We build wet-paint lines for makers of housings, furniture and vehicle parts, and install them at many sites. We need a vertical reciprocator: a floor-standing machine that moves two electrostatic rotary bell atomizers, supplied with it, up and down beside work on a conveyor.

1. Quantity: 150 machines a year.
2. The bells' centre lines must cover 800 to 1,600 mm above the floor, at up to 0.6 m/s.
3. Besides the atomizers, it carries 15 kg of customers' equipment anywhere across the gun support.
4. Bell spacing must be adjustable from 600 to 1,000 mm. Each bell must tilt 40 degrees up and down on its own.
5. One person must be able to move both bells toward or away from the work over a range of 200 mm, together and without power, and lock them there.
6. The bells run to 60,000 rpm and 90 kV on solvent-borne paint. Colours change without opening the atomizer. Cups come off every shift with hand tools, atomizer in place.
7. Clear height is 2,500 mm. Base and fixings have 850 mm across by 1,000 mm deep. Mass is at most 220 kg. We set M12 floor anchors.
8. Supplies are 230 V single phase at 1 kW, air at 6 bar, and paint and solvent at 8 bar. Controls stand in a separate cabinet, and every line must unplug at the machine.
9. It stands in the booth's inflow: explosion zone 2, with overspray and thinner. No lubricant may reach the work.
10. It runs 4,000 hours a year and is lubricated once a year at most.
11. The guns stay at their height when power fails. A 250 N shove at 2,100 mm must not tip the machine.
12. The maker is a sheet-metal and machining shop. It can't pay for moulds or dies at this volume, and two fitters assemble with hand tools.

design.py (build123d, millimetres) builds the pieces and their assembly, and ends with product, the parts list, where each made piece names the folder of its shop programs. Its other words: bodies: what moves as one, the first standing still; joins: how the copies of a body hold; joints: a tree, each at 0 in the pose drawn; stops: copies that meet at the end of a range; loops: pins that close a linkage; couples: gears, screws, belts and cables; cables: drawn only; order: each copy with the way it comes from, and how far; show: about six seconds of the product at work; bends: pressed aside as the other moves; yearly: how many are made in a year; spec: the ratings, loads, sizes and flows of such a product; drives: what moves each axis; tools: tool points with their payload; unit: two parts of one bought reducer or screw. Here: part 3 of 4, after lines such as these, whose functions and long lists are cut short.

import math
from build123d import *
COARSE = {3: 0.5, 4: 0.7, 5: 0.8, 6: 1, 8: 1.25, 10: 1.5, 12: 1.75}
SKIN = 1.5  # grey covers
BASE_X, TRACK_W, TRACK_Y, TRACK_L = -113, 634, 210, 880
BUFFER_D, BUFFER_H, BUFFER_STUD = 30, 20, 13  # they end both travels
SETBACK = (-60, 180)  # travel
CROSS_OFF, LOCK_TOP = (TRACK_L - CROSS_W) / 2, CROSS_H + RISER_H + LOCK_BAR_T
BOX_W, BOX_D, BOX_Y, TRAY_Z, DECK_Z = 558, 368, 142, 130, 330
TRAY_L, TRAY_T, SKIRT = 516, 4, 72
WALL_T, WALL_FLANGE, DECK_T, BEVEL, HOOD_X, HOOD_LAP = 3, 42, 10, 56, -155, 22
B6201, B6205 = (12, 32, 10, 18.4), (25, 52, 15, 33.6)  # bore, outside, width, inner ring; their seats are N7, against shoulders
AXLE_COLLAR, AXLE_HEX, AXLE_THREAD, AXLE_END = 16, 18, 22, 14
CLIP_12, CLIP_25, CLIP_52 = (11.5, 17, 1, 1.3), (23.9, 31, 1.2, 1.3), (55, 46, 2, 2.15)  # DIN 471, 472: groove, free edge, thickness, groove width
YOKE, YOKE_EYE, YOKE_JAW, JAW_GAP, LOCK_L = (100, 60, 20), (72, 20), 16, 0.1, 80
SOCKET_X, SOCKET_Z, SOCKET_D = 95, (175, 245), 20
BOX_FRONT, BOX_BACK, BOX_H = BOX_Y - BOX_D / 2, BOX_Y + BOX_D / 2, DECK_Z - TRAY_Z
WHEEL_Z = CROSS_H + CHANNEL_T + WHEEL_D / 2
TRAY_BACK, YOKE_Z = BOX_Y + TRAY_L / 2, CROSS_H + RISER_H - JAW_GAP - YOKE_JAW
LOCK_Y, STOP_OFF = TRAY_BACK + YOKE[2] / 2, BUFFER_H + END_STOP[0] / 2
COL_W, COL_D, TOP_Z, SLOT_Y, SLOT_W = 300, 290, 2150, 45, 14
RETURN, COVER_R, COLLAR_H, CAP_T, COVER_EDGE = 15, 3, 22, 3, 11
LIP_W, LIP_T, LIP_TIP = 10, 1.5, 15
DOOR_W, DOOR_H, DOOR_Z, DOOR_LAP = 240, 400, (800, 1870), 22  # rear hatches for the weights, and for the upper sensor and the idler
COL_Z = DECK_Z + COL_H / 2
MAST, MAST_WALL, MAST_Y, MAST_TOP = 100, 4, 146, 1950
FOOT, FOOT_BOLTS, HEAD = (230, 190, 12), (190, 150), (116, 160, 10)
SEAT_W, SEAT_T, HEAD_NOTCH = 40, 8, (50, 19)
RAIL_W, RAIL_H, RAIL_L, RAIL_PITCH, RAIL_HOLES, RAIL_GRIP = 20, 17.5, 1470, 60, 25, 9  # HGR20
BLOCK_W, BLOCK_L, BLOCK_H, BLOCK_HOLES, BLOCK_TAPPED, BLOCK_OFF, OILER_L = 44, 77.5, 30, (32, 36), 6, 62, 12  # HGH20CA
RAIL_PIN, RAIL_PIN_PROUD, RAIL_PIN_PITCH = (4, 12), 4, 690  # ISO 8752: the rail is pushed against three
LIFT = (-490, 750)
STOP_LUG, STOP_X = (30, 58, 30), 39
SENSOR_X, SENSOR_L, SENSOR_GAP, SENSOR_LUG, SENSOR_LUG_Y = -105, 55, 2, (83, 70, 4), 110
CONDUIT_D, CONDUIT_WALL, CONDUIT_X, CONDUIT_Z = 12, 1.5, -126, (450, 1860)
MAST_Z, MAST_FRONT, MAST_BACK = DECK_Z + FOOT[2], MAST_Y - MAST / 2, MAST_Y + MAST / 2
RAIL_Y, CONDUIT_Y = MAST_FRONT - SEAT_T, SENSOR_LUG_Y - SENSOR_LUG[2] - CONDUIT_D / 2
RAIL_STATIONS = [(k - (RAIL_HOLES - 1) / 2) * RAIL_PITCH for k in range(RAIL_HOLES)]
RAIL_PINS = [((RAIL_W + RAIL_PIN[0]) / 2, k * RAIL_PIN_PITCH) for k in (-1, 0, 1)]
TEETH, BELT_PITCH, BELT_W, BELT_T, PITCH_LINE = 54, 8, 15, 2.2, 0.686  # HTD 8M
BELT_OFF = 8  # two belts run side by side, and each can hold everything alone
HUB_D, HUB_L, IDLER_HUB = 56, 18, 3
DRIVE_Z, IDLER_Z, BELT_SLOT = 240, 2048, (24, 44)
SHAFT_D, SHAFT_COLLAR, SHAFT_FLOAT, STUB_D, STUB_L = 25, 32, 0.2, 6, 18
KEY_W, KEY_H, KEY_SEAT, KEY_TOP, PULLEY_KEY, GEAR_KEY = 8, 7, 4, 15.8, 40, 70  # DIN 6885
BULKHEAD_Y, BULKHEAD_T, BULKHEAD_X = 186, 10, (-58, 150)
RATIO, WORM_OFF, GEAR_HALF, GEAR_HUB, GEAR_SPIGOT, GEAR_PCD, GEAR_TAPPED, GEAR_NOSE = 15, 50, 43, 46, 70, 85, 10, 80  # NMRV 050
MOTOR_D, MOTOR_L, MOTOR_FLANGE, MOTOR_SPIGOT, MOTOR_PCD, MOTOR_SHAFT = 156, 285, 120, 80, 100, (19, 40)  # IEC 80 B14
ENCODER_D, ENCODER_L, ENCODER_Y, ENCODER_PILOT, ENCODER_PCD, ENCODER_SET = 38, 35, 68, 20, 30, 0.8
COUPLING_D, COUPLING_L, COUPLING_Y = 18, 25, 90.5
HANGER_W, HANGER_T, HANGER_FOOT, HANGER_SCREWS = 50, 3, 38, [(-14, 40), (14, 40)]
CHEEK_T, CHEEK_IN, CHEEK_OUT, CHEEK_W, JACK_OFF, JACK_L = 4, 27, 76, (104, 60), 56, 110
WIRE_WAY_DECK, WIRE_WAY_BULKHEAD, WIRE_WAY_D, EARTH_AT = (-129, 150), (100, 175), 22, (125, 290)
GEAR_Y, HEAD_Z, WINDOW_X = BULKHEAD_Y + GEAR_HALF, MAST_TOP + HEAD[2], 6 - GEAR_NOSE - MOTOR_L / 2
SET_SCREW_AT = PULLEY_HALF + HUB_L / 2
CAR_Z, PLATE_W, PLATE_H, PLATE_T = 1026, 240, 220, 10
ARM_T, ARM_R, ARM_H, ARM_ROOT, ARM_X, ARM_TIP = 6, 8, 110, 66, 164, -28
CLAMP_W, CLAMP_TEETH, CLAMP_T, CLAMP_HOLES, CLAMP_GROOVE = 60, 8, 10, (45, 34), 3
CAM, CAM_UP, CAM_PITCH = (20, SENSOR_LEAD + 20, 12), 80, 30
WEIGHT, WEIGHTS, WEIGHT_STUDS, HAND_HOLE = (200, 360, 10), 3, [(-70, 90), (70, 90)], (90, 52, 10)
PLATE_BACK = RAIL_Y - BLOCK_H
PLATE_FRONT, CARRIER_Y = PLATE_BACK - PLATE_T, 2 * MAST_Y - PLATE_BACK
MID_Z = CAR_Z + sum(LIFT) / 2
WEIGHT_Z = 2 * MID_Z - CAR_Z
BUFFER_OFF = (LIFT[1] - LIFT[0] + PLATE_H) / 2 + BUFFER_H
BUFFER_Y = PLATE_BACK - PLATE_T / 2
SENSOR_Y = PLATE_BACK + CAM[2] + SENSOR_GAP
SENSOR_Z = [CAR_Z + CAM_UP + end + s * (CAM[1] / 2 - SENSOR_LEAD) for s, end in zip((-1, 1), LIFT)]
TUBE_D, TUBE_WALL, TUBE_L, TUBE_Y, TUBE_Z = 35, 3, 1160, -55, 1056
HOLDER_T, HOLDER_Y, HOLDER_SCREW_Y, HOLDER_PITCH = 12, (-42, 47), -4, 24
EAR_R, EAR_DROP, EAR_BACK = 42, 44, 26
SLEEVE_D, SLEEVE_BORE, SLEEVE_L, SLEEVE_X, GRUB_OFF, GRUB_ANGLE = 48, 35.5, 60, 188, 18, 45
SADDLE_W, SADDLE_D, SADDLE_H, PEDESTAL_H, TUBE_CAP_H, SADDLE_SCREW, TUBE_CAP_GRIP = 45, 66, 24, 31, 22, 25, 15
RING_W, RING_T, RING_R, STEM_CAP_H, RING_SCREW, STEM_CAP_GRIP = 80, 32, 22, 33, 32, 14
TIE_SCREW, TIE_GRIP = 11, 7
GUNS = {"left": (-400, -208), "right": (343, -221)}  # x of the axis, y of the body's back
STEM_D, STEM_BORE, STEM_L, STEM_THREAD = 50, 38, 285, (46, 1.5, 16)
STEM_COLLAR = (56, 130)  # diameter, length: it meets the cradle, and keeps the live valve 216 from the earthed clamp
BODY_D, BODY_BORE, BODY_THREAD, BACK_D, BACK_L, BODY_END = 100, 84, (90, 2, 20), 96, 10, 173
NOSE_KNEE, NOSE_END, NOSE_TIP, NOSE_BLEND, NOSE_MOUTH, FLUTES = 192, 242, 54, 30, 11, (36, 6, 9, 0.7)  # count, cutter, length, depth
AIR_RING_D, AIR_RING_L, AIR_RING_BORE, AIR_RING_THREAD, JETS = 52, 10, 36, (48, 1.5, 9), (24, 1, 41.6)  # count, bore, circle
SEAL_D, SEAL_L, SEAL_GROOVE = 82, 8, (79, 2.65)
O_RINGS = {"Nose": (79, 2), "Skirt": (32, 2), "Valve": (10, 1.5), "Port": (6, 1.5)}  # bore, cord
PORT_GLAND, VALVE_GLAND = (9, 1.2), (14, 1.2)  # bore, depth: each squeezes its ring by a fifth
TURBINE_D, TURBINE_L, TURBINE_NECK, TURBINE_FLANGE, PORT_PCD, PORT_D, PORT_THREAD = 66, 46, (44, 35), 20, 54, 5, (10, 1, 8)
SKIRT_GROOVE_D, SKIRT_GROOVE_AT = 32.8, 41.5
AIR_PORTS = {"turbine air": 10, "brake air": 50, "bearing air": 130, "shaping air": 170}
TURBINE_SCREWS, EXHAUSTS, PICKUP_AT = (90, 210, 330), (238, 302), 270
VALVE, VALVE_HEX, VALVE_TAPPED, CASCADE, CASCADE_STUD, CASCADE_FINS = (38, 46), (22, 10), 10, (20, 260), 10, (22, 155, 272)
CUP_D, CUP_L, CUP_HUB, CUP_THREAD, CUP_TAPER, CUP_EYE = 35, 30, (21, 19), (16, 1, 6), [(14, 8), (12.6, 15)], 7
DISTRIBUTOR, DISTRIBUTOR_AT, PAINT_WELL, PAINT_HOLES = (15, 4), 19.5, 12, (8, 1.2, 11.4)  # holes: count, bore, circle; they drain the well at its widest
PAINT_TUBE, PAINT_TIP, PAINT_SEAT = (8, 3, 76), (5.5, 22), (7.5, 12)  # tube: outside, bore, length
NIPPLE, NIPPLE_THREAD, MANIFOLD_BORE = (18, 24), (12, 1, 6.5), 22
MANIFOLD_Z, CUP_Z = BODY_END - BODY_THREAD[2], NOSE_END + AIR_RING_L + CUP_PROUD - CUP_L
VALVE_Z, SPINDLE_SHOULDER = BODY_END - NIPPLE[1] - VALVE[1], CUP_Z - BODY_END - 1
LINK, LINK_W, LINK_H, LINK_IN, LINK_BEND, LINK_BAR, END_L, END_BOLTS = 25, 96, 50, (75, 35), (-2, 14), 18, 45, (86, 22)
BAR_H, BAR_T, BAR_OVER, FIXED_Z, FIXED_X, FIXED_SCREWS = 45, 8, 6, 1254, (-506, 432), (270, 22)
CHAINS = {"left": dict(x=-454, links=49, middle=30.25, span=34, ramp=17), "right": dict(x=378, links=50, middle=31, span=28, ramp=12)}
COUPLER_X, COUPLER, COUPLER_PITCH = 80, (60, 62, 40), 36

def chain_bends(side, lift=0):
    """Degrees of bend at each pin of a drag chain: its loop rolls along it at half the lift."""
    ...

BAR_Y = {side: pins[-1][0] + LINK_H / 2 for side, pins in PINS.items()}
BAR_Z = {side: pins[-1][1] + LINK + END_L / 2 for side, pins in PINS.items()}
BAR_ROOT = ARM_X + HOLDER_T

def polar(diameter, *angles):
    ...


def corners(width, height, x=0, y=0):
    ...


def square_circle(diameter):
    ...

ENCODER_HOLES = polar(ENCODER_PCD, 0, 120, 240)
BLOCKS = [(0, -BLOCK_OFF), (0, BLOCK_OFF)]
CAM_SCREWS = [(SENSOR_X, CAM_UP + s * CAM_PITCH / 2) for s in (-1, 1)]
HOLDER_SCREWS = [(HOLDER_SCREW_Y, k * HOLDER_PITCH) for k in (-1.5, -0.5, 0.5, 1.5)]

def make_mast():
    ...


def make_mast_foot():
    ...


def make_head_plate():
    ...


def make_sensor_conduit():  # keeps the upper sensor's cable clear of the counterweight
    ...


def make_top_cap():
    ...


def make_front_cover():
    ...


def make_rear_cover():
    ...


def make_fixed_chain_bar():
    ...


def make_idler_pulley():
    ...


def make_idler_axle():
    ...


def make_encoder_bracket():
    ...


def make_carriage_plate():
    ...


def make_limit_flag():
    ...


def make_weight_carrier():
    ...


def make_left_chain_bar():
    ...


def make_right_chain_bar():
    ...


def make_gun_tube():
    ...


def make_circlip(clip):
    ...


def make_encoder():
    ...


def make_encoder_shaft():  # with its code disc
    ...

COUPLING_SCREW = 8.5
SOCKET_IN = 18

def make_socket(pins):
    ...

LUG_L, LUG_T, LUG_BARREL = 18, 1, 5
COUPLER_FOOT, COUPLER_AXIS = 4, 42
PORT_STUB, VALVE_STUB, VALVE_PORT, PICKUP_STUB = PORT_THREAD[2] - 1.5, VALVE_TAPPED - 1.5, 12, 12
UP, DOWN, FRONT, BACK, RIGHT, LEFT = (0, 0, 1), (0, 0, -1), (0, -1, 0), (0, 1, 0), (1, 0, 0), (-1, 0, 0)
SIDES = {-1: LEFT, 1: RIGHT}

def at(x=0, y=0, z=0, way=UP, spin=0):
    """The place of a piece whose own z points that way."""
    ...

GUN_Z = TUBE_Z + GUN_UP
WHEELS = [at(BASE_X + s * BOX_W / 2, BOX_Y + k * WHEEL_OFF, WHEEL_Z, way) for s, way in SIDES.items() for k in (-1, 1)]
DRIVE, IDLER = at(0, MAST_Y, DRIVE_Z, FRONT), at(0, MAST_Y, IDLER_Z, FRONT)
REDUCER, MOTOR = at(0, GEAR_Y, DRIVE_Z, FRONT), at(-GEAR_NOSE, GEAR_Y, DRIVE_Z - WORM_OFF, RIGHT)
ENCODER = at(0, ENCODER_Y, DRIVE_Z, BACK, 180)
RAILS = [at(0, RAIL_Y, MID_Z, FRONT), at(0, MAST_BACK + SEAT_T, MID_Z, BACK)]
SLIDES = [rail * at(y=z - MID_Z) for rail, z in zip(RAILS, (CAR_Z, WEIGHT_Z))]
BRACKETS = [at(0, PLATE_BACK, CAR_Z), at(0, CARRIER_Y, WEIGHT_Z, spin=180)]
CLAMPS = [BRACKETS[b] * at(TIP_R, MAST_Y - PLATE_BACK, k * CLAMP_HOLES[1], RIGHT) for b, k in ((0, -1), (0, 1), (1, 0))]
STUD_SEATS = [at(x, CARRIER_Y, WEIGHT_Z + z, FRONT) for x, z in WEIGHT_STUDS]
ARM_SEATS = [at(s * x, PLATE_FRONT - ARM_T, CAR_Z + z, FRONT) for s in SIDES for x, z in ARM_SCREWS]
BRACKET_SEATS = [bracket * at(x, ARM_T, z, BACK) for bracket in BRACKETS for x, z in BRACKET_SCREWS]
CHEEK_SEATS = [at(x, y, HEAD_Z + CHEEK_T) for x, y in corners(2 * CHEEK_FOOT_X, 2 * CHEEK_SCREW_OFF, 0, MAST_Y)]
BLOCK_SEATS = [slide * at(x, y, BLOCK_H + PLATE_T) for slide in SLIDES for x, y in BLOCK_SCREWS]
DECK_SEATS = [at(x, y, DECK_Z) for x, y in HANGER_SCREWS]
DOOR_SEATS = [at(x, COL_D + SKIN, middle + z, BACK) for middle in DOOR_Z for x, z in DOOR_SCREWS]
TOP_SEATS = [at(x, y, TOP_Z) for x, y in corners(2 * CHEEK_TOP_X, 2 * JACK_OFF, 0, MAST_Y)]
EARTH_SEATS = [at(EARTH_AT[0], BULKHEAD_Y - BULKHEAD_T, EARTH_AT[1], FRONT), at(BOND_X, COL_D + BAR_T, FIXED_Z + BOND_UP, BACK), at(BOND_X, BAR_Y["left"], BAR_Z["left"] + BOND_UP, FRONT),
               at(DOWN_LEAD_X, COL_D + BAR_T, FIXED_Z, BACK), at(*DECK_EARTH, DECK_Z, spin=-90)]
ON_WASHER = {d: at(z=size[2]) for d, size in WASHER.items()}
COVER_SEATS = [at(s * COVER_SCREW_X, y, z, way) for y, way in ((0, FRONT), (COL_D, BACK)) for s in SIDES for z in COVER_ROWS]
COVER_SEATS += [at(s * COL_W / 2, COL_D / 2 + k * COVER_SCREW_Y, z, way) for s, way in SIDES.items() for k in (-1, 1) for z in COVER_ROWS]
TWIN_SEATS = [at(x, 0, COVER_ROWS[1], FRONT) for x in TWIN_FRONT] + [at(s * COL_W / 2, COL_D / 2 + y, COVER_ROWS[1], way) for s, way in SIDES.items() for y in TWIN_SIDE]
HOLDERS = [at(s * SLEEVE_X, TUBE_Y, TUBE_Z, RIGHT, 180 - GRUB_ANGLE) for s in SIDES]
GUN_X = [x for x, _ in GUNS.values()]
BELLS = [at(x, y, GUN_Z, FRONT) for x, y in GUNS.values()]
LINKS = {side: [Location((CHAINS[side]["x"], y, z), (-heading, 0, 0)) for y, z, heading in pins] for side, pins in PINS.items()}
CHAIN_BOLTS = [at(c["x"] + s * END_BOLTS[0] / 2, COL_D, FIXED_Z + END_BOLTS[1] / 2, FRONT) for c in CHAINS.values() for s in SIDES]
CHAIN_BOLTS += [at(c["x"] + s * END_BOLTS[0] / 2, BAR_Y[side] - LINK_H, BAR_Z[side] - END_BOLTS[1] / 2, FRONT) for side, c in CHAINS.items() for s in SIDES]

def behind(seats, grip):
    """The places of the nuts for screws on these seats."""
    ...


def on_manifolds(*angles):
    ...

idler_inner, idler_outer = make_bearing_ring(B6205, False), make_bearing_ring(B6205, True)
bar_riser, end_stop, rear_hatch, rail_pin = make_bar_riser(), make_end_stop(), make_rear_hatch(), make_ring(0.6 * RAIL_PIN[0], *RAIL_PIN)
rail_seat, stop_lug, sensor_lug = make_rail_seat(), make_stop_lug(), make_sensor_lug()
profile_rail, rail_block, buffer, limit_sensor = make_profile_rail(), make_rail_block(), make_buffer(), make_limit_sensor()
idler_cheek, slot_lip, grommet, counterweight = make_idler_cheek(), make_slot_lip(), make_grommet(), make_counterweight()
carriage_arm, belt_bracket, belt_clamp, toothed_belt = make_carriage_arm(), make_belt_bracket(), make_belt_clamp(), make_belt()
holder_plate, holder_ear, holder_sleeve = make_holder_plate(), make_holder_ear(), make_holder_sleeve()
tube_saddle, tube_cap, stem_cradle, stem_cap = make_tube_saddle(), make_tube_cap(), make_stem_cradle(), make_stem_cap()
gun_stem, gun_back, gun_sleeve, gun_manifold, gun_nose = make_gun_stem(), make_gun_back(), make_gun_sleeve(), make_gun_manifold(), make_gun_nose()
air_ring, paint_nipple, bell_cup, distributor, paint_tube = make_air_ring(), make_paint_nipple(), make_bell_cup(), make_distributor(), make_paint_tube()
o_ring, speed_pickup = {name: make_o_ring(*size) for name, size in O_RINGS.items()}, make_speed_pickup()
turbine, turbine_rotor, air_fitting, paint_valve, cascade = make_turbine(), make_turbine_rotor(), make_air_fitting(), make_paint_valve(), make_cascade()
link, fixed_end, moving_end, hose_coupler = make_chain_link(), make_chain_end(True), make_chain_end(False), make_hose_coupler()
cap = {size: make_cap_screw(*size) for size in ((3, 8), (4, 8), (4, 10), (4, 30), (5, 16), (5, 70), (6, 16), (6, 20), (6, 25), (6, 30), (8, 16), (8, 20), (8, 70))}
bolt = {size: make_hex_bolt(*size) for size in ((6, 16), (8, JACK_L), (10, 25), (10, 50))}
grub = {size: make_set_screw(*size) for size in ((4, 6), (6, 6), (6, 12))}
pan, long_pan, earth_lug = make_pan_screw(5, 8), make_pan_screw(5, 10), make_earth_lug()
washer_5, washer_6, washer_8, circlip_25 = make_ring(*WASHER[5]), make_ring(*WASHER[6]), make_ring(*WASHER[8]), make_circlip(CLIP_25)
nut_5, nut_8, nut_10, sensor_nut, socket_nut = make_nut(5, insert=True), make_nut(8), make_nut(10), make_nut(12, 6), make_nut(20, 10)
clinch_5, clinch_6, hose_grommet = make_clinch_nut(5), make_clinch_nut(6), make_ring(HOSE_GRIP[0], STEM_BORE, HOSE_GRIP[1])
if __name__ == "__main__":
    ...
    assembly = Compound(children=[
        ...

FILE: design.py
        *[at(STUB_D / 2 + 6, COUPLING_Y + k * COUPLING_SCREW, DRIVE_Z, RIGHT) * grub[4, 6] for k in (-1, 1)],  # Coupling set screw
        ENCODER * make_encoder(),  # Encoder-1
        ENCODER * make_encoder_shaft(),  # Encoder shaft-1
        at(0, ENCODER_Y, DRIVE_Z) * make_encoder_bracket(),  # Encoder bracket-1
        *[at(x, ENCODER_Y + HANGER_T, DRIVE_Z + z, BACK) * cap[3, 8] for x, z in ENCODER_HOLES],  # Encoder screw
        *[place * washer_5 for place in DECK_SEATS],  # Deck washer
        *[place * ON_WASHER[5] * cap[5, 16] for place in DECK_SEATS],  # Deck screw
        *[place * clinch_5 for place in behind(DECK_SEATS, DECK_T + HANGER_T)],  # Bracket clinch nut
        at(SOCKET_X, BOX_BACK, SOCKET_Z[0], BACK) * make_socket(8),  # Power socket-1
        at(SOCKET_X, BOX_BACK, SOCKET_Z[1], BACK) * make_socket(9),  # Signal socket-1
        *[at(SOCKET_X, BOX_BACK - WALL_T, z, FRONT) * socket_nut for z in SOCKET_Z],  # Socket nut
        *[place * earth_lug for place in EARTH_SEATS],  # Earth lug
        *[place * at(z=LUG_T) * pan for place in EARTH_SEATS],  # Earth screw
        *[at(WIRE_WAY_BULKHEAD[0], BULKHEAD_Y, z, FRONT) * grommet for z in SOCKET_Z],  # Grommet
        at(*WIRE_WAY_DECK, DECK_Z - DECK_T) * grommet,  # Grommet-3

        at(0, MAST_Y, DECK_Z) * make_mast_foot(),  # Mast foot-1
        at(0, MAST_Y, MAST_Z) * make_mast(),  # Mast-1
        at(0, MAST_Y, MAST_TOP) * make_head_plate(),  # Head plate-1
        *[at(x, y, MAST_Z) * bolt[10, 25] for x, y in corners(*FOOT_BOLTS, 0, MAST_Y)],  # Mast bolt
        *[rail * at(z=-SEAT_T) * rail_seat for rail in RAILS],  # Rail seat
        *[rail * at(x, y, RAIL_PIN_PROUD, DOWN) * rail_pin for rail in RAILS for x, y in RAIL_PINS],  # Rail pin
        *[at(s * STOP_X, MAST_FRONT, z) * stop_lug for s in SIDES for z in (MID_Z - BUFFER_OFF - STOP_LUG[2], MID_Z + BUFFER_OFF)],  # Stop lug
        *[at(s * STOP_X, BUFFER_Y, MID_Z - way[2] * BUFFER_OFF, way) * buffer for s in SIDES for way in (UP, DOWN)],  # Buffer
        *[at(-MAST / 2, SENSOR_LUG_Y, z, FRONT) * sensor_lug for z in SENSOR_Z],  # Sensor lug
        at(CONDUIT_X, CONDUIT_Y, CONDUIT_Z[0]) * make_sensor_conduit(),  # Sensor conduit-1
        *[at(SENSOR_X, SENSOR_Y, z, BACK) * limit_sensor for z in SENSOR_Z],  # Limit sensor
        *[at(SENSOR_X, y, z, way) * sensor_nut for y, way in ((SENSOR_LUG_Y - SENSOR_LUG[2], FRONT), (SENSOR_LUG_Y, BACK)) for z in SENSOR_Z],  # Sensor nut
        *[rail * profile_rail for rail in RAILS],  # Profile rail
        *[rail * at(0, v, RAIL_GRIP) * cap[5, 16] for rail in RAILS for v in RAIL_STATIONS],  # Rail screw
        *[at(0, MAST_Y, HEAD_Z, spin=spin) * idler_cheek for spin in (180, 0)],  # Idler cheek
        *[place * washer_8 for place in CHEEK_SEATS],  # Cheek washer
        *[place * ON_WASHER[8] * cap[8, 16] for place in CHEEK_SEATS],  # Cheek screw
        IDLER * make_idler_axle(),  # Idler axle-1
        IDLER * make_idler_pulley(),  # Idler pulley-1
        *[IDLER * at(z=z) * idler_inner for z in (-B6205[2], 0)],  # Idler bearing inner ring
        *[IDLER * at(z=z) * idler_outer for z in (-B6205[2], 0)],  # Idler bearing outer ring
        IDLER * at(z=B6205[2]) * circlip_25,  # Shaft circlip-2
        IDLER * at(z=B6205[2]) * make_circlip(CLIP_52),  # Bore circlip-1
        *[at(0, MAST_Y + k * JACK_OFF, HEAD_Z + CHEEK_T + JACK_L) * bolt[8, JACK_L] for k in (-1, 1)],  # Jack screw
        *[at(0, MAST_Y + k * JACK_OFF, IDLER_Z + B6205[0] / 2) * nut_8 for k in (-1, 1)],  # Jack lock nut
        *[at(0, MAST_Y + k * BELT_OFF, (DRIVE_Z + IDLER_Z) / 2, FRONT) * toothed_belt for k in (-1, 1)],  # Toothed belt

        at(0, COL_D / 2, TOP_Z) * make_top_cap(),  # Top cap-1
        *[place * long_pan for place in TOP_SEATS],  # Top screw
        *[place * clinch_5 for place in behind(TOP_SEATS, CAP_T + CHEEK_T)],  # Cheek clinch nut
        at(0, 0, COL_Z) * make_front_cover(),  # Front cover-1
        at(0, COL_D, COL_Z) * make_rear_cover(),  # Rear cover-1
        *[at(s * ((COL_W + LIP_W) / 2 - RETURN), SLOT_Y - way[1] * SLOT_W / 2, COL_Z, way, 90 - 90 * s * way[1]) * slot_lip for way in (BACK, FRONT) for s in SIDES],  # Slot lip
        *[place * pan for place in COVER_SEATS + TWIN_SEATS],  # Cover screw
        *[place * clinch_5 for place in behind(COVER_SEATS[1::2] + TWIN_SEATS, SKIN + CAP_T)],  # Cap clinch nut
        *[at(0, COL_D, z, BACK) * rear_hatch for z in DOOR_Z],  # Rear hatch
        *[place * pan for place in DOOR_SEATS],  # Hatch screw
        *[place * clinch_5 for place in behind(DOOR_SEATS, 2 * SKIN)],  # Hatch clinch nut
        at(0, COL_D + BAR_T, FIXED_Z, FRONT) * make_fixed_chain_bar(),  # Fixed chain bar-1
        *[at(x, COL_D - SKIN, z, FRONT) * clinch_6 for x, z in corners(*FIXED_SCREWS, 0, FIXED_Z)],  # Bar clinch nut
        *[at(x, COL_D + BAR_T, z, BACK) * cap[6, 16] for x, z in corners(*FIXED_SCREWS, 0, FIXED_Z)],  # Fixed bar screw
        *[at(s * COUPLER_X, COL_D + BAR_T, FIXED_Z, BACK) * hose_coupler for s in SIDES],  # Hose coupler
        *[at(s * COUPLER_X + k * COUPLER_PITCH / 2, COL_D + BAR_T + COUPLER_FOOT, FIXED_Z, BACK) * cap[4, 10] for s in SIDES for k in (-1, 1)],  # Coupler screw

        *[slide * at(x, y, spin=180 * (y < 0)) * rail_block for slide in SLIDES for x, y in BLOCKS],  # Rail block
        at(0, PLATE_BACK, CAR_Z, FRONT) * make_carriage_plate(),  # Carriage plate-1
        *[place * washer_5 for place in BLOCK_SEATS],  # Block washer
        *[place * ON_WASHER[5] * cap[5, 16] for place in BLOCK_SEATS],  # Block screw
        at(SENSOR_X, PLATE_BACK, CAR_Z + CAM_UP, BACK) * make_limit_flag(),  # Limit flag-1
        *[at(x, PLATE_FRONT, CAR_Z + z, FRONT) * cap[5, 16] for x, z in CAM_SCREWS],  # Flag screw
        *[Location((0, 0, CAR_Z), (0, 90 - 90 * s, 0)) * carriage_arm for s in SIDES],  # Carriage arm
        *[place * washer_8 for place in ARM_SEATS],  # Arm washer
        *[place * ON_WASHER[8] * cap[8, 16] for place in ARM_SEATS],  # Arm screw
        *[place * belt_bracket for place in BRACKETS],  # Belt bracket
        *[place * washer_8 for place in BRACKET_SEATS],  # Bracket washer
        *[place * ON_WASHER[8] * cap[8, 16] for place in BRACKET_SEATS],  # Bracket screw
        *[place * belt_clamp for place in CLAMPS],  # Belt clamp

        *[place * at(x, y, BELT_T + ARM_T) * cap[6, 20] for place in CLAMPS for x, y in corners(*CLAMP_HOLES)],  # Belt clamp screw
        at(0, CARRIER_Y + PLATE_T, WEIGHT_Z, FRONT) * make_weight_carrier(),  # Weight carrier-1
        *[at(0, CARRIER_Y + PLATE_T + k * WEIGHT[2], WEIGHT_Z, BACK) * counterweight for k in range(WEIGHTS)],  # Counterweight
        *[place * bolt[10, 50] for place in STUD_SEATS],  # Weight bolt
        *[place * nut_10 for place in behind(STUD_SEATS, PLATE_T + WEIGHTS * WEIGHT[2])],  # Weight nut

        *[at(x, 0, CAR_Z, RIGHT) * holder_plate for x in (-BAR_ROOT, ARM_X)],  # Holder plate
        *[at(x, TUBE_Y, TUBE_Z - EAR_DROP, RIGHT) * holder_ear for x in (-BAR_ROOT - HOLDER_T, BAR_ROOT)],  # Holder ear
        *[place * holder_sleeve for place in HOLDERS],  # Holder sleeve
        *[at(s * BAR_ROOT, y, CAR_Z + z, way) * cap[6, 20] for s, way in SIDES.items() for y, z in HOLDER_SCREWS],  # Holder screw
        at(CHAINS["left"]["x"], BAR_Y["left"] + BAR_T, BAR_Z["left"], FRONT) * make_left_chain_bar(),  # Left chain bar-1
        at(CHAINS["right"]["x"], BAR_Y["right"] + BAR_T, BAR_Z["right"], FRONT) * make_right_chain_bar(),  # Right chain bar-1
        at(0, TUBE_Y, TUBE_Z, RIGHT) * make_gun_tube(),  # Gun tube-1
        *[place * at(TUBE_D / 2 + 6, 0, k * GRUB_OFF, RIGHT) * grub[6, 6] for place in HOLDERS for k in (-1, 1)],  # Tube set screw

        *[at(x, TUBE_Y, TUBE_Z, RIGHT) * tube_saddle for x in GUN_X],  # Tube saddle
        *[at(x, TUBE_Y, TUBE_Z, RIGHT, 180) * tube_cap for x in GUN_X],  # Tube cap
        *[at(x, TUBE_Y + k * SADDLE_SCREW, TUBE_Z - TUBE_CAP_GRIP, DOWN) * cap[6, 25] for x in GUN_X for k in (-1, 1)],  # Tube clamp screw
        *[at(x + k * TIE_SCREW, TUBE_Y, TUBE_Z + PEDESTAL_H - TIE_GRIP, DOWN) * cap[5, 16] for x in GUN_X for k in (-1, 1)],  # Cradle screw
        *[at(x, TUBE_Y, GUN_Z, FRONT, 180) * stem_cradle for x in GUN_X],  # Stem cradle
        *[at(x, TUBE_Y, GUN_Z, FRONT) * stem_cap for x in GUN_X],  # Stem cap
        *[at(x + k * RING_SCREW, TUBE_Y, GUN_Z + STEM_CAP_GRIP) * cap[6, 25] for x in GUN_X for k in (-1, 1)],  # Stem clamp screw
        *[bell * gun_stem for bell in BELLS],  # Gun stem
        *[bell * at(z=2 - STEM_L) * hose_grommet for bell in BELLS],  # Hose grommet
        *[bell * gun_back for bell in BELLS],  # Gun back
        *[bell * at(z=BACK_L) * gun_sleeve for bell in BELLS],  # Gun sleeve
        *[bell * at(z=MANIFOLD_Z) * gun_manifold for bell in BELLS],  # Gun manifold
        *[bell * at(z=BODY_END + BODY_THREAD[2] + 2.5 + SEAL_GROOVE[1] / 2) * o_ring["Nose"] for bell in BELLS],  # Nose O-ring
        *[bell * at(x, y, BODY_END - PORT_GLAND[1] / 2) * o_ring["Port"] for bell in BELLS for x, y in polar(PORT_PCD, *AIR_PORTS.values())],  # Port O-ring
        *[bell * at(z=BODY_END - NIPPLE[1] + VALVE_GLAND[1] / 2) * o_ring["Valve"] for bell in BELLS],  # Valve O-ring
        *[bell * at(z=BODY_END + SKIRT_GROOVE_AT + SEAL_GROOVE[1] / 2) * o_ring["Skirt"] for bell in BELLS],  # Skirt O-ring
        *[bell * at(z=BODY_END) * gun_nose for bell in BELLS],  # Gun nose
        *[bell * at(z=NOSE_END) * air_ring for bell in BELLS],  # Air ring
        *[bell * at(z=BODY_END) * turbine for bell in BELLS],  # Turbine
        *[bell * at(z=BODY_END) * turbine_rotor for bell in BELLS],  # Turbine rotor
        *[place * cap[4, 30] for place in on_manifolds(*TURBINE_SCREWS)],  # Turbine screw
        *[bell * at(z=CUP_Z) * bell_cup for bell in BELLS],  # Bell cup
        *[bell * at(z=CUP_Z + DISTRIBUTOR_AT) * distributor for bell in BELLS],  # Distributor
        *[bell * at(z=BODY_END) * paint_nipple for bell in BELLS],  # Paint nipple
        *[bell * at(z=BODY_END + NIPPLE_THREAD[2] - PAINT_SEAT[1]) * paint_tube for bell in BELLS],  # Paint tube
        *[bell * at(z=BODY_END - NIPPLE[1], way=DOWN) * paint_valve for bell in BELLS],  # Paint valve
        *[place * air_fitting for place in on_manifolds(*AIR_PORTS.values())],  # Air fitting
        *[place * speed_pickup for place in on_manifolds(PICKUP_AT)],  # Speed pickup
        *[bell * at(z=VALVE_Z, way=DOWN) * cascade for bell in BELLS],  # Cascade

        *[places[0] * fixed_end for places in LINKS.values()],  # Fixed chain end
        *[place * link for places in LINKS.values() for place in places[1:-1]],  # Drag chain link
        *[places[-1] * moving_end for places in LINKS.values()],  # Moving chain end
        *[place * washer_5 for place in CHAIN_BOLTS],  # Chain washer
        *[place * ON_WASHER[5] * cap[5, 70] for place in CHAIN_BOLTS],  # Chain screw
        *[place * nut_5 for place in behind(CHAIN_BOLTS, LINK_H + BAR_T)],  # Chain nut
    ])


# ---- Product
def n(name, last, first=1):
    """The copies of a piece, from first to last."""
    return [f"{name}-{k}" for k in range(first, last + 1)]


def one(*names, k=1):
    return [f"{name}-{k}" for name in names]


def share(name, count, k):
    """The k-th set of count copies."""
    return n(name, count * k, count * (k - 1) + 1)


def thread(male, d, pitch, z0, z1, x=0, y=0):
    return {"male": male, "d": d, "pitch": pitch, "from": [x, y, z0], "to": [x, y, z1]}


def made(material, finish, *names):
    return {name: {"folder": name.lower().replace(" ", "_"), "material": material, "finish": finish} for name in names}


def standard(size, *names):
    return {name: {"bought": size, **({"finish": "zinc steel"} if size.startswith("ISO") else {})} for name in names}


def unit(name, material, finish, grams, *threads):
    return {"bought": name, "material": material, "finish": finish, "grams": grams, **({"threads": list(threads)} if threads else {})}


def put(copies, way=None, travel=40):
    return {"put": [copies] if isinstance(copies, str) else copies, **({"from": way, "travel": travel} if way else {})}


def steer(copies, *path):
    return {**put(copies), "path": list(path)}


def group(name, *steps):
    return {"group": name, "steps": list(steps)}


def welds(first, others):
    return [[first, other, "weld"] for other in others]


BLUE, GREY, EARTH = "#1468c4 paint", "#c6c9ca paint", "#9cb828 plastic"
STEEL, SHEET, ALUMINIUM, ACETAL = "mild steel S235", "steel DC01", "aluminium 6061-T6", "acetal (POM)"
MOTOR_NAME = "three-phase brake motor IEC 80 B14, Ex ec IIB T3, 230 V 0.75 kW 1400 rpm, 5.1 N m, thermal protector, enclosed spring-applied brake 7.5 N m"
REDUCER_NAME = "worm gearbox NMRV 050, 15:1, 80 B14 input, 25 mm hollow output"
ENCODER_NAME = "incremental encoder 38 mm, 1000 pulses, 24 V, Ex ec"
TURBINE_NAME = "air turbine motor with air bearings and air brake, taper nose, 60000 rpm"
CHAIN_NAME = "drag chain 35 x 75, R100, 25 mm links, with end brackets"

PIECES = {
    **made(STEEL, BLUE, "Cross member", "Foot tab", "Track channel", "Tie bar", "Bar riser", "Trolley tray", "Motor guard", "Front wall", "Rear wall", "Bulkhead", "Deck", "Collar bar",
           "Side collar bar", "Hood cleat", "Mast foot", "Mast", "Head plate", "Rail seat", "Stop lug", "Sensor lug", "Sensor conduit", "Top cap",
           "Fixed chain bar", "Carriage arm", "Holder plate", "Holder ear", "Holder sleeve", "Left chain bar", "Right chain bar"),
    **made(SHEET, GREY, "Hood", "Side panel", "Front hatch", "Front cover", "Rear cover", "Rear hatch"),
    **made(STEEL, "zinc steel", "Lock bar", "End stop", "Lock yoke", "Encoder bracket", "Idler cheek", "Carriage plate", "Limit flag", "Belt bracket", "Weight carrier"),
    **made(STEEL, "dark grey paint", "Counterweight"),
    **made("steel C45", "blackened steel", "Wheel axle", "Track wheel", "Drive shaft", "Idler axle"),
    **made(ALUMINIUM, "aluminium", "Belt clamp", "Gun tube", "Tube saddle", "Tube cap", "Stem cradle", "Stem cap"),
    **made(ALUMINIUM, "dark grey anodised aluminium", "Air ring", "Bell cup"),
    **made(ALUMINIUM, "nickel", "Distributor"),
    **made(ACETAL, "black plastic", "Gun stem", "Gun back", "Gun nose"),
    **made(ACETAL, "white plastic", "Gun sleeve", "Gun manifold"),
    **made("stainless steel 304", "stainless steel", "Paint tube", "Paint nipple"),
    **made("rubber NBR", "black rubber", "Slot lip"),
    # Serrated heads lock, and bite through the coat to earth each cover. The drag chains' fixed bar is earthed through bare seats under its screws.
    **standard("ISO7045 M5x8 with serrated head", "Hood screw", "Panel screw", "Hatch screw", "Cover screw", "Earth screw"),
    **standard("ISO7045 M5x10 with serrated head", "Top screw"),
    **standard("ISO4762 M3x8 with thread lock", "Encoder screw"),
    **standard("ISO4762 M4x10 with thread lock", "Coupler screw"),
    **standard("ISO4762 M4x30 with thread lock", "Turbine screw"),
    **standard("ISO4762 M5x16 with thread lock", "Deck screw", "Rail screw", "Block screw", "Flag screw", "Cradle screw"),
    **standard("ISO4762 M5x70", "Chain screw"),
    **standard("ISO4762 M6x16 with thread lock", "Fixed bar screw"),
    **standard("ISO4762 M6x20 with thread lock", "Belt clamp screw", "Holder screw"),
    **standard("ISO4762 M6x25 with nylon patch", "Tube clamp screw", "Stem clamp screw"),
    **standard("ISO4762 M6x30 with thread lock", "Yoke screw"),
    **standard("ISO4762 M8x16 with thread lock", "Cheek screw", "Arm screw", "Bracket screw"),
    **standard("ISO4762 M8x20 with thread lock", "Reducer screw"),
    **standard("ISO4762 M8x70 with thread lock", "End stop screw"),
    **standard("ISO4017 M6x16 with thread lock", "Motor bolt"),
    **standard(f"ISO4017 M8x{JACK_L}", "Jack screw"),
    **standard("ISO4017 M10x25 with thread lock", "Mast bolt"),
    **standard("ISO4017 M10x50 with thread lock", "Weight bolt"),
    **standard("ISO4026 M4x6 with thread lock", "Coupling set screw"),
    **standard("ISO4026 M6x6 with thread lock", "Tube set screw"),
    **standard("ISO4026 M6x12 with thread lock", "Pulley set screw"),
    **standard("ISO4032 M8", "Jack lock nut"),
    **standard("ISO4032 M10 with nylon patch", "Weight nut"),
    **standard("ISO4035 M12x1", "Sensor nut"),
    **standard("ISO4035 M20x1.5", "Socket nut"),
    **standard("ISO7040 M5", "Chain nut"),
    **standard("ISO7040 M12", "Axle nut"),
    **standard("ISO7089 M5", "Chain washer", "Block washer", "Deck washer"),
    **standard("ISO7089 M6", "Yoke washer"),
    **standard("ISO7089 M8", "Cheek washer", "Arm washer", "Bracket washer", "Reducer washer"),
    **standard("CLINCH M5", "Hatch clinch nut", "Hood clinch nut", "Panel clinch nut", "Bracket clinch nut", "Cheek clinch nut", "Cap clinch nut"),
    **standard("CLINCH M6", "Bar clinch nut", "Yoke clinch nut"),
    **standard("BEARING 6201", "Wheel bearing inner ring", "Wheel bearing outer ring"),
    **standard("BEARING 6205", "Idler bearing inner ring", "Idler bearing outer ring"),
    # The valve's ring alone lies in paint and thinner. The skirt's is carbon-filled, and bonds the air ring to the turbine.
    **{f"{name} O-ring": {"bought": "ORING {}x{} {}".format(*O_RINGS[name], grade), "material": f"rubber {grade.split()[0]}"}
       for name, grade in {"Nose": "FKM", "Port": "FKM", "Skirt": "FKM conductive", "Valve": "FFKM"}.items()},
    "Rail pin": unit("spring pin ISO 8752 4 x 12", "spring steel", "blackened steel", 1),
    "Drive pulley": unit("flanged timing pulley HTD 8M, 54 teeth, for a 30 mm belt, bore 25 H7 with keyway", "aluminium", "aluminium", 1500,
                         {"male": False, "d": 6, "pitch": 1, "from": [HUB_D / 2, 0, SET_SCREW_AT], "to": [KEY_TOP, 0, SET_SCREW_AT]}),
    "Idler pulley": unit("flanged idler pulley HTD 8M, 54 teeth, for a 30 mm belt, bearing seat 52 N7", "aluminium", "aluminium", 1230),
    "Wheel circlip": {**unit("circlip DIN 471 12 x 1", "spring steel", "blackened steel", 1), "flexible": True},
    "Shaft circlip": {**unit("circlip DIN 471 25 x 1.2", "spring steel", "blackened steel", 2), "flexible": True},
    "Bore circlip": {**unit("circlip DIN 472 52 x 2", "spring steel", "blackened steel", 9), "flexible": True},
    "Reducer key": unit(f"parallel key DIN 6885 A 8 x 7 x {GEAR_KEY}", "steel C45", "steel", 30),
    "Pulley key": unit(f"parallel key DIN 6885 A 8 x 7 x {PULLEY_KEY}", "steel C45", "steel", 17),
    "Lock screw": unit(f"star knob screw DIN 6336, 50 mm, M10 x {LOCK_L}", "steel", "black plastic", 100, thread(True, 10, 1.5, 0, -LOCK_L)),
    **dict.fromkeys(("Buffer", "Track buffer"), unit("rubber buffer 30 x 20 with M8 x 13 stud", "rubber NR", "black rubber", 30, thread(True, 8, 1.25, 0, -BUFFER_STUD))),
    "Grommet": unit("rubber grommet for a 22 mm hole", "rubber NBR", "black rubber", 3),
    "Hose grommet": unit(f"rubber strain-relief sleeve for a {STEM_BORE} mm bore", "rubber FKM", "black rubber", 12),
    "Reducer housing": unit(REDUCER_NAME, "aluminium A380", "#8d98a3 paint", 2000, *[thread(False, 8, 1.25, GEAR_HALF, GEAR_HALF - GEAR_TAPPED, *q) for q in square_circle(GEAR_PCD)]),
    "Reducer wheel": unit(REDUCER_NAME, "phosphor bronze", "bronze", 1100),
    "Reducer worm": unit(REDUCER_NAME, "steel", "steel", 450),
    "Motor stator": unit(MOTOR_NAME, "aluminium A380", "#8d98a3 paint", 7200, *[thread(False, 6, 1, 0, -12, *q) for q in square_circle(MOTOR_PCD)]),
    "Motor rotor": unit(MOTOR_NAME, "steel", "steel", 3800),
    "Motor brake": unit(MOTOR_NAME, "steel", "blackened steel", 1700),
    "Motor cowl": unit(MOTOR_NAME, "steel", "#8d98a3 paint", 500),
    "Encoder": unit(ENCODER_NAME, "aluminium", "black paint", 90, *[thread(False, 3, 0.5, 0, -7, *q) for q in ENCODER_HOLES]),
    "Encoder shaft": unit(ENCODER_NAME, "stainless steel", "stainless steel", 12),
    "Encoder coupling": unit("beam coupling 18 x 25, 6 mm bores", "aluminium", "aluminium", 14,
                             *[{"male": False, "d": 4, "pitch": 0.7, "from": [COUPLING_D / 2, 0, k * COUPLING_SCREW], "to": [STUB_D / 2, 0, k * COUPLING_SCREW]} for k in (-1, 1)]),
    "Limit sensor": unit("inductive proximity sensor M12 x 1, 4 mm, PNP normally closed, 24 V, Ex ec", "brass", "nickel", 30, thread(True, 12, 1, 0, SENSOR_L - 5)),
    "Power socket": unit("keyed panel connector M20, 7 poles and earth, 400 V 10 A, Ex ec, screw-locked", "brass", "nickel", 70, thread(True, SOCKET_D, 1.5, 0, -SOCKET_IN)),
    "Signal socket": unit("keyed panel connector M20, 9 poles, 24 V 3 A, Ex ec, screw-locked", "brass", "nickel", 70, thread(True, SOCKET_D, 1.5, 0, -SOCKET_IN)),
    "Earth lug": unit("ring terminal M5 for 2.5 mm2", "copper", "tin", 2),
    "Profile rail": unit(f"profile rail HGR20 x {RAIL_L}", "steel", "steel", 3250),
    "Rail block": unit("profile rail ball block HGH20CA, preloaded, with oil cartridge for 10000 km", "steel", "steel", 320,
                       *[thread(False, 5, 0.8, BLOCK_H, BLOCK_H - BLOCK_TAPPED, *q) for q in corners(*BLOCK_HOLES)]),
    "Toothed belt": unit("toothed belt HTD 8M, 15 wide, steel cords, antistatic, 4048 long, working load 1600 N", "TPU", "black rubber", 400),
    "Turbine": unit(TURBINE_NAME, "aluminium", "aluminium", 380, thread(False, *NIPPLE_THREAD[:2], 0, 6.9),
                    *[thread(False, 4, 0.7, 0, 12, *q) for q in polar(PORT_PCD, *TURBINE_SCREWS)]),
    "Turbine rotor": unit(TURBINE_NAME, "stainless steel", "stainless steel", 110, thread(True, *CUP_THREAD[:2], SPINDLE_SHOULDER, SPINDLE_SHOULDER + CUP_THREAD[2] + 1.5)),
    "Paint valve": unit("air-piloted valve block for paint, dump and solvent, outlet M10 x 1, 3 mm bore, 8 bar", "stainless steel", "stainless steel", 280,
                        thread(True, *PORT_THREAD[:2], 0, -VALVE_STUB), thread(False, 6, 1, VALVE[1], VALVE[1] - CASCADE_STUD - 2)),
    "Speed pickup": unit("fibre-optic speed pick-up M6, metal-free", ACETAL, "black plastic", 3, thread(True, 6, 1, 0, -PICKUP_STUB)),
    "Air fitting": unit("push-in fitting M10 x 1 with sealing ring, for 8 mm tube", ACETAL, "black plastic", 4, thread(True, *PORT_THREAD[:2], 0, -PORT_STUB)),
    "Cascade": unit("potted high-voltage cascade, 24 V in, 90 kV 80 uA out, with bleed resistor", "epoxy", "#b08a3c plastic", 150, thread(True, 6, 1, 0, -CASCADE_STUD)),
    "Hose coupler": unit("keyed multi-connector for 10 tubes, 1 fibre and 1 cable, on a foot", ACETAL, "black plastic", 90),
    "Drag chain link": unit(CHAIN_NAME, "PA6-GF30", "black plastic", 40),
    "Fixed chain end": unit(CHAIN_NAME, "PA6-GF30", "black plastic", 90),
    "Moving chain end": unit(CHAIN_NAME, "PA6-GF30", "black plastic", 90),
}
for name, threads in {
    "Wheel axle": [thread(True, 12, COARSE[12], -AXLE_THREAD, -TRAY_T)],
    "Gun stem": [thread(True, *STEM_THREAD[:2], 2.5, STEM_THREAD[2])],
    "Gun back": [thread(False, *STEM_THREAD[:2], 0, STEM_THREAD[2]), thread(True, *BODY_THREAD[:2], BACK_L + 4, BACK_L + BODY_THREAD[2] - 3)],
    "Gun sleeve": [thread(False, *BODY_THREAD[:2], z, z + k * (BODY_THREAD[2] - 4)) for z, k in ((0, 1), (BODY_END - BACK_L, -1))],
    "Gun manifold": [thread(True, *BODY_THREAD[:2], 0, 2 * BODY_THREAD[2])],
    "Gun nose": [thread(False, *BODY_THREAD[:2], 0, BODY_THREAD[2] - 3.5), thread(False, *AIR_RING_THREAD[:2], NOSE_END - BODY_END - NOSE_MOUTH, NOSE_END - BODY_END)],
    "Air ring": [thread(True, *AIR_RING_THREAD[:2], -AIR_RING_THREAD[2], -2.5)],
    "Bell cup": [thread(False, *CUP_THREAD[:2], 0, CUP_THREAD[2])],
    "Paint nipple": [thread(True, *NIPPLE_THREAD[:2], 1.6, NIPPLE_THREAD[2])],
}.items():
    PIECES[name]["threads"] = threads

# Each link of a drag chain is a body, hinged on the one before; the last pin closes the loop on the carriage.
FIRST_LINK = {"left": 0, "right": CHAINS["left"]["links"] - 1}
NUMBER = {"left": 1, "right": 2}


def link_body(side, k):
    return "column" if k == 0 else "carriage" if k == CHAINS[side]["links"] else f"{side} link {k}"


def link_numbers(side):
    return range(1, CHAINS[side]["links"])


def link_copy(side, k):
    return f"Drag chain link-{FIRST_LINK[side] + k}"


def clamp_copies(k):
    return [*one("Tube saddle", "Tube cap", "Stem cradle", "Stem cap", k=k), *share("Tube clamp screw", 2, k), *share("Cradle screw", 2, k), *share("Stem clamp screw", 2, k)]


def gun_copies(k):
    return [*one("Gun stem", "Gun back", "Gun sleeve", "Gun manifold", "Gun nose", "Air ring", "Turbine", "Paint nipple", "Paint tube", "Paint valve", "Cascade", "Hose grommet",
                 "Speed pickup", "Nose O-ring", "Skirt O-ring", "Valve O-ring", k=k), *share("Port O-ring", 4, k), *share("Turbine screw", 3, k), *share("Air fitting", 4, k)]


BODIES = {
    "track": [*n("Cross member", 2), *n("Foot tab", 4), *n("Track channel", 2), *one("Tie bar", "Lock bar"), *n("Bar riser", 2), *n("End stop", 2), *n("End stop screw", 4), *n("Track buffer", 2)],
    "column": [*one("Trolley tray", "Motor guard", "Front wall", "Rear wall", "Bulkhead", "Deck", "Lock yoke", "Hood", "Side panel", "Front hatch", "Reducer housing", "Motor stator", "Motor brake",
                    "Motor cowl", "Encoder", "Encoder bracket", "Power socket", "Signal socket", "Sensor conduit", "Mast foot", "Mast", "Head plate", "Idler axle",
                    "Toothed belt", "Top cap", "Front cover", "Rear cover", "Fixed chain bar"), "Shaft circlip-2", "Toothed belt-2",
               *[c for name in ("Collar bar", "Side collar bar", "Hood cleat", "Deck screw", "Socket nut", "Rail seat", "Rear hatch", "Sensor lug", "Limit sensor",
                                "Profile rail", "Idler cheek", "Idler bearing inner ring", "Jack screw", "Jack lock nut", "Hose coupler", "Fixed chain end", "Earth lug", "Earth screw",
                                "Deck washer", "Hood clinch nut", "Bracket clinch nut", "Yoke washer", "Yoke screw", "Yoke clinch nut") for c in n(name, 2)],
               *[c for name in ("Wheel axle", "Axle nut", "Wheel bearing inner ring", "Wheel circlip", "Panel screw", "Motor bolt", "Reducer screw", "Mast bolt", "Sensor nut", "Cheek washer",
                                "Cheek screw", "Top screw", "Slot lip", "Bar clinch nut", "Fixed bar screw", "Coupler screw", "Chain washer", "Chain screw", "Chain nut",
                                "Stop lug", "Buffer", "Reducer washer", "Panel clinch nut", "Cheek clinch nut") for c in n(name, 4)],
               *n("Hood screw", 6), *n("Hatch screw", 16), *n("Hatch clinch nut", 16), *n("Encoder screw", 3), *n("Grommet", 3), *n("Rail screw", 2 * RAIL_HOLES), *n("Rail pin", 6),
               *n("Cover screw", 21), *n("Cap clinch nut", 13), *n("Earth lug", 5, 4), *n("Earth screw", 5, 4)],
    "lock screw": ["Lock screw-1"],
    **{f"wheel {k}": one("Track wheel", "Wheel bearing outer ring", k=k) for k in (1, 2, 3, 4)},
    "carriage": [*one("Carriage plate", "Limit flag", "Belt bracket", "Left chain bar", "Right chain bar", "Gun tube"), *one("Earth lug", "Earth screw", k=3),
                 *[c for name in ("Flag screw", "Carriage arm", "Belt clamp", "Holder plate", "Holder ear", "Holder sleeve", "Moving chain end") for c in n(name, 2)],
                 *n("Rail block", 2), *n("Block screw", 8), *n("Arm washer", 8), *n("Arm screw", 8), *n("Bracket washer", 3), *n("Bracket screw", 3), *n("Belt clamp screw", 8),
                 *n("Block washer", 8), *n("Holder screw", 8), *n("Tube set screw", 4), *n("Chain washer", 8, 5), *n("Chain screw", 8, 5), *n("Chain nut", 8, 5)],
    "counterweight": ["Weight carrier-1", "Belt bracket-2", "Belt clamp-3", *n("Counterweight", WEIGHTS), *n("Weight bolt", 2), *n("Weight nut", 2), *n("Rail block", 4, 3),
                      *n("Block washer", 16, 9), *n("Block screw", 16, 9), *n("Bracket washer", 6, 4), *n("Bracket screw", 6, 4), *n("Belt clamp screw", 12, 9)],
    "drive pulley": [*one("Drive shaft", "Drive pulley", "Reducer wheel", "Reducer key", "Pulley key", "Shaft circlip", "Pulley set screw", "Encoder coupling", "Encoder shaft"),
                     *n("Coupling set screw", 2)],
    "motor rotor": one("Motor rotor", "Reducer worm"),
    "idler": [*one("Idler pulley", "Bore circlip"), *n("Idler bearing outer ring", 2)],
    **{f"{side} clamp": clamp_copies(k) for side, k in NUMBER.items()},
    **{f"{side} gun": gun_copies(k) for side, k in NUMBER.items()},
    **{f"{side} bell": one("Turbine rotor", "Bell cup", "Distributor", k=k) for side, k in NUMBER.items()},
    **{link_body(side, k): [link_copy(side, k)] for side in CHAINS for k in link_numbers(side)},
}

# The nuts in tray and walls are pressed in before welding, and are unplated.
CLINCHED = {"Trolley tray-1": n("Hood clinch nut", 2) + n("Yoke clinch nut", 2),
            "Front wall-1": n("Hatch clinch nut", 4) + n("Panel clinch nut", 2), "Rear wall-1": n("Panel clinch nut", 4, 3),
            "Encoder bracket-1": n("Bracket clinch nut", 2), "Idler cheek-1": n("Cheek clinch nut", 4)[::2], "Idler cheek-2": n("Cheek clinch nut", 4)[1::2],
            "Top cap-1": n("Cap clinch nut", 13), "Rear cover-1": n("Hatch clinch nut", 16, 5) + n("Bar clinch nut", 4)}

JOINS = [  # MIG fillet welds; the collar bars are welded on their inner side only, the long bars on the mast are stitched, and the conduit is tacked
    *[w for k in (1, 2) for w in welds(f"Cross member-{k}", [*share("Foot tab", 2, k), *n("Track channel", 2), "Tie bar-1", f"Bar riser-{k}"])],
    *welds("Trolley tray-1", one("Motor guard", "Front wall", "Rear wall", "Bulkhead")),
    *welds("Deck-1", [*one("Front wall", "Rear wall", "Bulkhead"), *n("Collar bar", 2), *n("Side collar bar", 2)]),
    ["Front wall-1", "Hood cleat-1", "weld"], ["Rear wall-1", "Hood cleat-2", "weld"],
    *welds("Mast-1", [*one("Mast foot", "Head plate"), *n("Rail seat", 2), *n("Stop lug", 4), *n("Sensor lug", 2)]),
    *[w for k in (1, 2) for w in welds(f"Holder ear-{k}", one("Holder plate", "Holder sleeve", k=k))],
    ["Holder plate-1", "Left chain bar-1", "weld"], ["Holder plate-2", "Right chain bar-1", "weld"], *welds("Sensor conduit-1", n("Sensor lug", 2)),
    *[[*one("Wheel bearing outer ring", "Track wheel", k=k), "press"] for k in (1, 2, 3, 4)],
    *[[ring, "Idler pulley-1", "press"] for ring in n("Idler bearing outer ring", 2)],
    *[[nut, sheet, "press"] for sheet, nuts in CLINCHED.items() for nut in nuts],
    *[[pin, f"Rail seat-{k}", "press"] for k in (1, 2) for pin in share("Rail pin", 3, k)],
    *[[lip, cover, "glue"] for k, cover in enumerate(one("Front cover", "Rear cover"), 1) for lip in share("Slot lip", 2, k)],
    *[[*one(*pair, k=k), "press"] for pair in (("Distributor", "Bell cup"), ("Paint tube", "Paint nipple"), ("Hose grommet", "Gun stem")) for k in (1, 2)],
]


def joint(name, kind, on, point, axis, **more):
    return {"name": name, "type": kind, "on": on, "moves": name, "at": list(point), "axis": axis, **more}


def gun_travel(x):
    """From the holder to the tube's open end."""
    return sorted(math.copysign(end, x) - x for end in (SLEEVE_X + (SLEEVE_L + SADDLE_W) / 2, (TUBE_L - SADDLE_W) / 2))


def gun_reach(y):
    """From the stem's end at the back of its cradle to the stem's collar at the front."""
    return [TUBE_Y + RING_T / 2 - y - STEM_L, TUBE_Y - RING_T / 2 - y - STEM_COLLAR[1]]


JOINTS = [
    joint("setback", "slide", "track", (BASE_X, BOX_Y, WHEEL_Z), BACK, moves="column", range=SETBACK, after={"lock screw": 360}, holds_by=["Lock screw-1", "Lock bar-1"]),
    joint("lock screw", "screw", "column", (BASE_X, LOCK_Y, YOKE_Z + YOKE[1]), UP, pitch=COARSE[10], range=[0, 360 * math.ceil(1 + (YOKE_Z + YOKE[1] - LOCK_TOP) / COARSE[10])], comes_out=True),
    *[joint(f"wheel {k}", "hinge", "column", place.position, RIGHT) for k, place in enumerate(WHEELS, 1)],
    joint("lift", "slide", "column", (0, RAIL_Y - RAIL_H / 2, CAR_Z), UP, moves="carriage", range=LIFT),
    joint("counterweight", "slide", "column", (0, MAST_BACK, WEIGHT_Z), UP, range=[-LIFT[1], -LIFT[0]]),
    joint("drive pulley", "hinge", "column", DRIVE.position, FRONT),
    joint("motor rotor", "hinge", "column", MOTOR.position, RIGHT),
    joint("idler", "hinge", "column", IDLER.position, FRONT),
    # Each cross clamp holds by the friction of split halves, which two screws draw onto tube or stem.
    *[joint(f"{side} clamp", "turn-slide", "carriage", (x, TUBE_Y, TUBE_Z), RIGHT, range={"slide": gun_travel(x), "turn": [-45, 45]}, comes_out=True,
            holds_by=[f"Tube saddle-{NUMBER[side]}", "Gun tube-1"]) for side, (x, _) in GUNS.items()],
    # The hoses limit the twist of a stem in its cradle.
    *[joint(f"{side} gun", "turn-slide", f"{side} clamp", (x, TUBE_Y, GUN_Z), BACK, range={"slide": gun_reach(y), "turn": [-90, 90]}, comes_out=True,
            holds_by=one("Stem cradle", "Gun stem", k=NUMBER[side])) for side, (x, y) in GUNS.items()],
    *[joint(f"{side} bell", "hinge", f"{side} gun", (x, y - CUP_Z, GUN_Z), FRONT) for side, (x, y) in GUNS.items()],
    *[joint(link_body(side, k), "hinge", link_body(side, k - 1), LINKS[side][k].position, LEFT, range=[limit - chain_bends(side)[k] for limit in LINK_BEND])
      for side in CHAINS for k in link_numbers(side)],
]


def atomizer_steps(k):
    """A bell is built on the bench, round its manifold."""
    c = lambda name: f"{name}-{k}"
    return [put(c("Gun manifold")), put(share("Port O-ring", 4, k), FRONT, 80),
            group(f"turbine {k}", put(one("Turbine", "Turbine rotor", k=k)), group(f"feed {k}", put(c("Paint nipple")), put(c("Paint tube"), FRONT)), put(f"@feed {k}", BACK, 90)),
            put(f"@turbine {k}", FRONT, 90), put(share("Turbine screw", 3, k), BACK, 60), put(c("Speed pickup"), BACK), put(c("Valve O-ring"), BACK), put(c("Paint valve"), BACK, 60),
            put(share("Air fitting", 4, k), BACK, 70), put(c("Cascade"), BACK), put(one("Nose O-ring", "Skirt O-ring", k=k), FRONT, 70),
            *[put(c(name), BACK, CASCADE[1] + 90) for name in ("Gun sleeve", "Gun back", "Gun stem")], put(c("Hose grommet"), BACK),  # these four slide on over the plugged-in lines
            group(f"cup {k}", put(c("Bell cup")), put(c("Distributor"), FRONT)), put(f"@cup {k}", FRONT), put(c("Gun nose"), FRONT, 100), put(c("Air ring"), FRONT, 60)]


def wheel_steps(k):
    out, inward = (LEFT, RIGHT) if k < 3 else (RIGHT, LEFT)
    return [group(f"wheel {k}", put(f"Track wheel-{k}"), put(one("Wheel bearing inner ring", "Wheel bearing outer ring", k=k), inward)),
            put(f"Wheel axle-{k}", out), steer(f"Axle nut-{k}", [22 * inward[0], 0, 0], [0, 0, -60]), put(f"@wheel {k}", out), put(f"Wheel circlip-{k}", out)]


ORDER = [  # each weldment is machined and coated before anything is fitted to it, and the cables go in before the covers; neither is a step here
    put(n("Cross member", 2)), put(["Foot tab-1", "Foot tab-3"], LEFT), put(["Foot tab-2", "Foot tab-4"], RIGHT), put(["Tie bar-1", *n("Bar riser", 2)], UP), put(n("Track channel", 2), UP),
    group("trolley", put("Trolley tray-1"), steer(n("Hood clinch nut", 2), [10, 0, 0], [0, 0, -70]), steer(n("Yoke clinch nut", 2), [0, -10, 0], [0, 0, -50]),
          put("Motor guard-1", DOWN, 80), put("Bulkhead-1", UP), put("Deck-1", UP),
          group("front wall", put("Front wall-1"), put(n("Hatch clinch nut", 4), BACK, 50), steer(n("Panel clinch nut", 2), [-10, 0, 0], [0, 30, 0])), put("@front wall", FRONT, 150),
          group("rear wall", put("Rear wall-1"), steer(n("Panel clinch nut", 4, 3), [-10, 0, 0], [0, -30, 0])), put("@rear wall", BACK, 150),
          put(n("Hood cleat", 2), UP), put(n("Collar bar", 2), UP), put(n("Side collar bar", 2), UP), *[step for k in (1, 2, 3, 4) for step in wheel_steps(k)]),
    put("@trolley", BACK, TRACK_L), put("Lock yoke-1", UP, 330), put(n("Yoke washer", 2), BACK, 250), put(n("Yoke screw", 2), BACK, 280), put("Lock bar-1", BACK, TRACK_L),
    *[step for k, way in ((1, BACK), (2, FRONT)) for step in (group(f"end stop {k}", put(f"End stop-{k}"), put(f"Track buffer-{k}", way)), put(f"@end stop {k}", UP, 300))],
    put(n("End stop screw", 4), UP, 320), put("Lock screw-1", UP, 300),
    group("gearmotor", put(one("Reducer housing", "Reducer wheel", "Reducer worm")), put(one("Motor stator", "Motor rotor", "Motor brake", "Motor cowl"), LEFT, 60),
          steer(["Motor bolt-1", "Motor bolt-4"], [17, 0, 0], [0, 80, 0]), steer(["Motor bolt-2", "Motor bolt-3"], [17, 0, 0], [0, -120, 0])),
    steer("@gearmotor", [0, 5, 0], [0, 0, 19], [-480, 0, 0]), *[steer(n(name, 4), [0, -30, 0], [260, 0, 0]) for name in ("Reducer washer", "Reducer screw")],
    group("shaft", put("Drive shaft-1"), put(one("Reducer key", "Pulley key"), RIGHT)),
    steer("@shaft", [0, -110, 0], [-100, 0, 0], [0, -320, 0]), steer("Shaft circlip-1", [0, 7, 0], [220, 0, 0]),
    steer("Drive pulley-1", [0, -80, 0], [280, 0, 0]), put("Pulley set screw-1", RIGHT, 200),
    steer("Encoder coupling-1", [0, -20, 0], [220, 0, 0]),
    group("encoder", put("Encoder bracket-1"), put(n("Bracket clinch nut", 2), DOWN, 120), put(one("Encoder", "Encoder shaft"), FRONT, 70), put(n("Encoder screw", 3), BACK)),
    steer("@encoder", [0, -15, 0], [240, 0, 0]), put(n("Deck washer", 2), UP, 60), put(n("Deck screw", 2), UP, 60), put(n("Coupling set screw", 2), RIGHT, 220),
    put(one("Power socket", "Signal socket"), BACK, 120), steer(n("Socket nut", 2), [0, -60, 0], [130, 0, 0]),
    steer(n("Grommet", 2), [0, -20, 0], [130, 0, 0]), put("Grommet-3", UP, 60), steer("Earth lug-1", [0, -20, 0], [100, 0, 0]), steer("Earth screw-1", [0, -20, 0], [100, 0, 0]),
    group("mast", put("Mast-1"), put("Mast foot-1", DOWN), put("Head plate-1", UP), put(n("Stop lug", 4), FRONT), put(n("Sensor lug", 2), LEFT),
          put("Rail seat-1", FRONT, 80), put("Rail seat-2", BACK, 80), put("Sensor conduit-1", FRONT, 80)),
    put("@mast", UP, 60), steer(n("Mast bolt", 4)[:2], [0, 0, 50], [-150, 0, 0]), steer(n("Mast bolt", 4, 3), [0, 0, 50], [150, 0, 0]),
    *[put(copies, way, 150) for k, way in ((1, FRONT), (2, BACK)) for copies in (share("Rail pin", 3, k), f"Profile rail-{k}", share("Rail screw", RAIL_HOLES, k))],
    *[put([f"Rail block-{k}", f"Rail block-{k + 2}"], UP, 1100) for k in (1, 2)],
    steer(["Buffer-1", "Buffer-3"], [0, 0, 20], [0, -150, 0]), steer(["Buffer-2", "Buffer-4"], [0, 0, -20], [0, -150, 0]),
    put(n("Limit sensor", 2), BACK, 200), put(n("Sensor nut", 2), FRONT, 150), put(n("Sensor nut", 4, 3), BACK, 200),
    group("carriage", put("Carriage plate-1"), put(one("Belt bracket", "Limit flag"), BACK), put(n("Bracket washer", 3), BACK, 140), put(n("Bracket screw", 3), BACK, 150), put(n("Flag screw", 2), FRONT)),
    put("@carriage", FRONT, 200), put(n("Block washer", 8), FRONT, 100), put(n("Block screw", 8), FRONT, 100),
    group("weight carrier", put("Weight carrier-1"), put(n("Weight bolt", 2), FRONT, 60), put("Belt bracket-2", FRONT),
          put(n("Bracket washer", 6, 4), FRONT, 140), put(n("Bracket screw", 6, 4), FRONT, 150)),
    put("@weight carrier", BACK, 200), put(n("Block washer", 16, 9), BACK, 100), put(n("Block screw", 16, 9), BACK, 100),
    *[put(plate, BACK, 100) for plate in n("Counterweight", WEIGHTS)], put(n("Weight nut", 2), BACK, 100),
    group("idler", put("Idler pulley-1"), *[put(one("Idler bearing inner ring", "Idler bearing outer ring", k=k), FRONT, 60) for k in (1, 2)], put("Bore circlip-1", FRONT),
          put("Idler axle-1", BACK, 120), put("Shaft circlip-2", FRONT, 80),
          *[step for k, way in ((1, FRONT), (2, BACK)) for step in (
              group(f"cheek {k}", put(f"Idler cheek-{k}"), steer(CLINCHED[f"Idler cheek-{k}"], [0, 0, -10], [0, 40 * way[1], 0])), put(f"@cheek {k}", way, 60))],
          put(n("Jack lock nut", 2), RIGHT, 100), put(n("Jack screw", 2), UP, 200)),

    put("@idler", UP), steer(n("Cheek washer", 4), [0, 0, 200]), put(n("Cheek screw", 4), UP, 220),
    {**put(n("Toothed belt", 2)), "in_place": "threaded"},
    put(n("Belt clamp", 2), DOWN, 150), steer("Belt clamp-3", [0, 0, 220], [0, -200, 0]), put(n("Belt clamp screw", 8), RIGHT, 100), put(n("Belt clamp screw", 12, 9), LEFT, 100),
    put(n("Carriage arm", 2), FRONT, 100), put(n("Arm washer", 8), FRONT, 100), put(n("Arm screw", 8), FRONT, 100),
    group("top cap", put("Top cap-1"), *[steer(share("Cap clinch nut", 2, k), [10 * v for v in way], [0, 0, -30]) for k, way in enumerate((BACK, FRONT, RIGHT, LEFT), 1)],
          *[steer(n("Cap clinch nut", last, first), [10 * v for v in way], [0, 0, -30]) for first, last, way in ((9, 9, BACK), (10, 11, RIGHT), (12, 13, LEFT))]),
    put("@top cap", UP), put(n("Top screw", 4), UP),
    group("front cover", put("Front cover-1"), put(n("Slot lip", 2), BACK)),
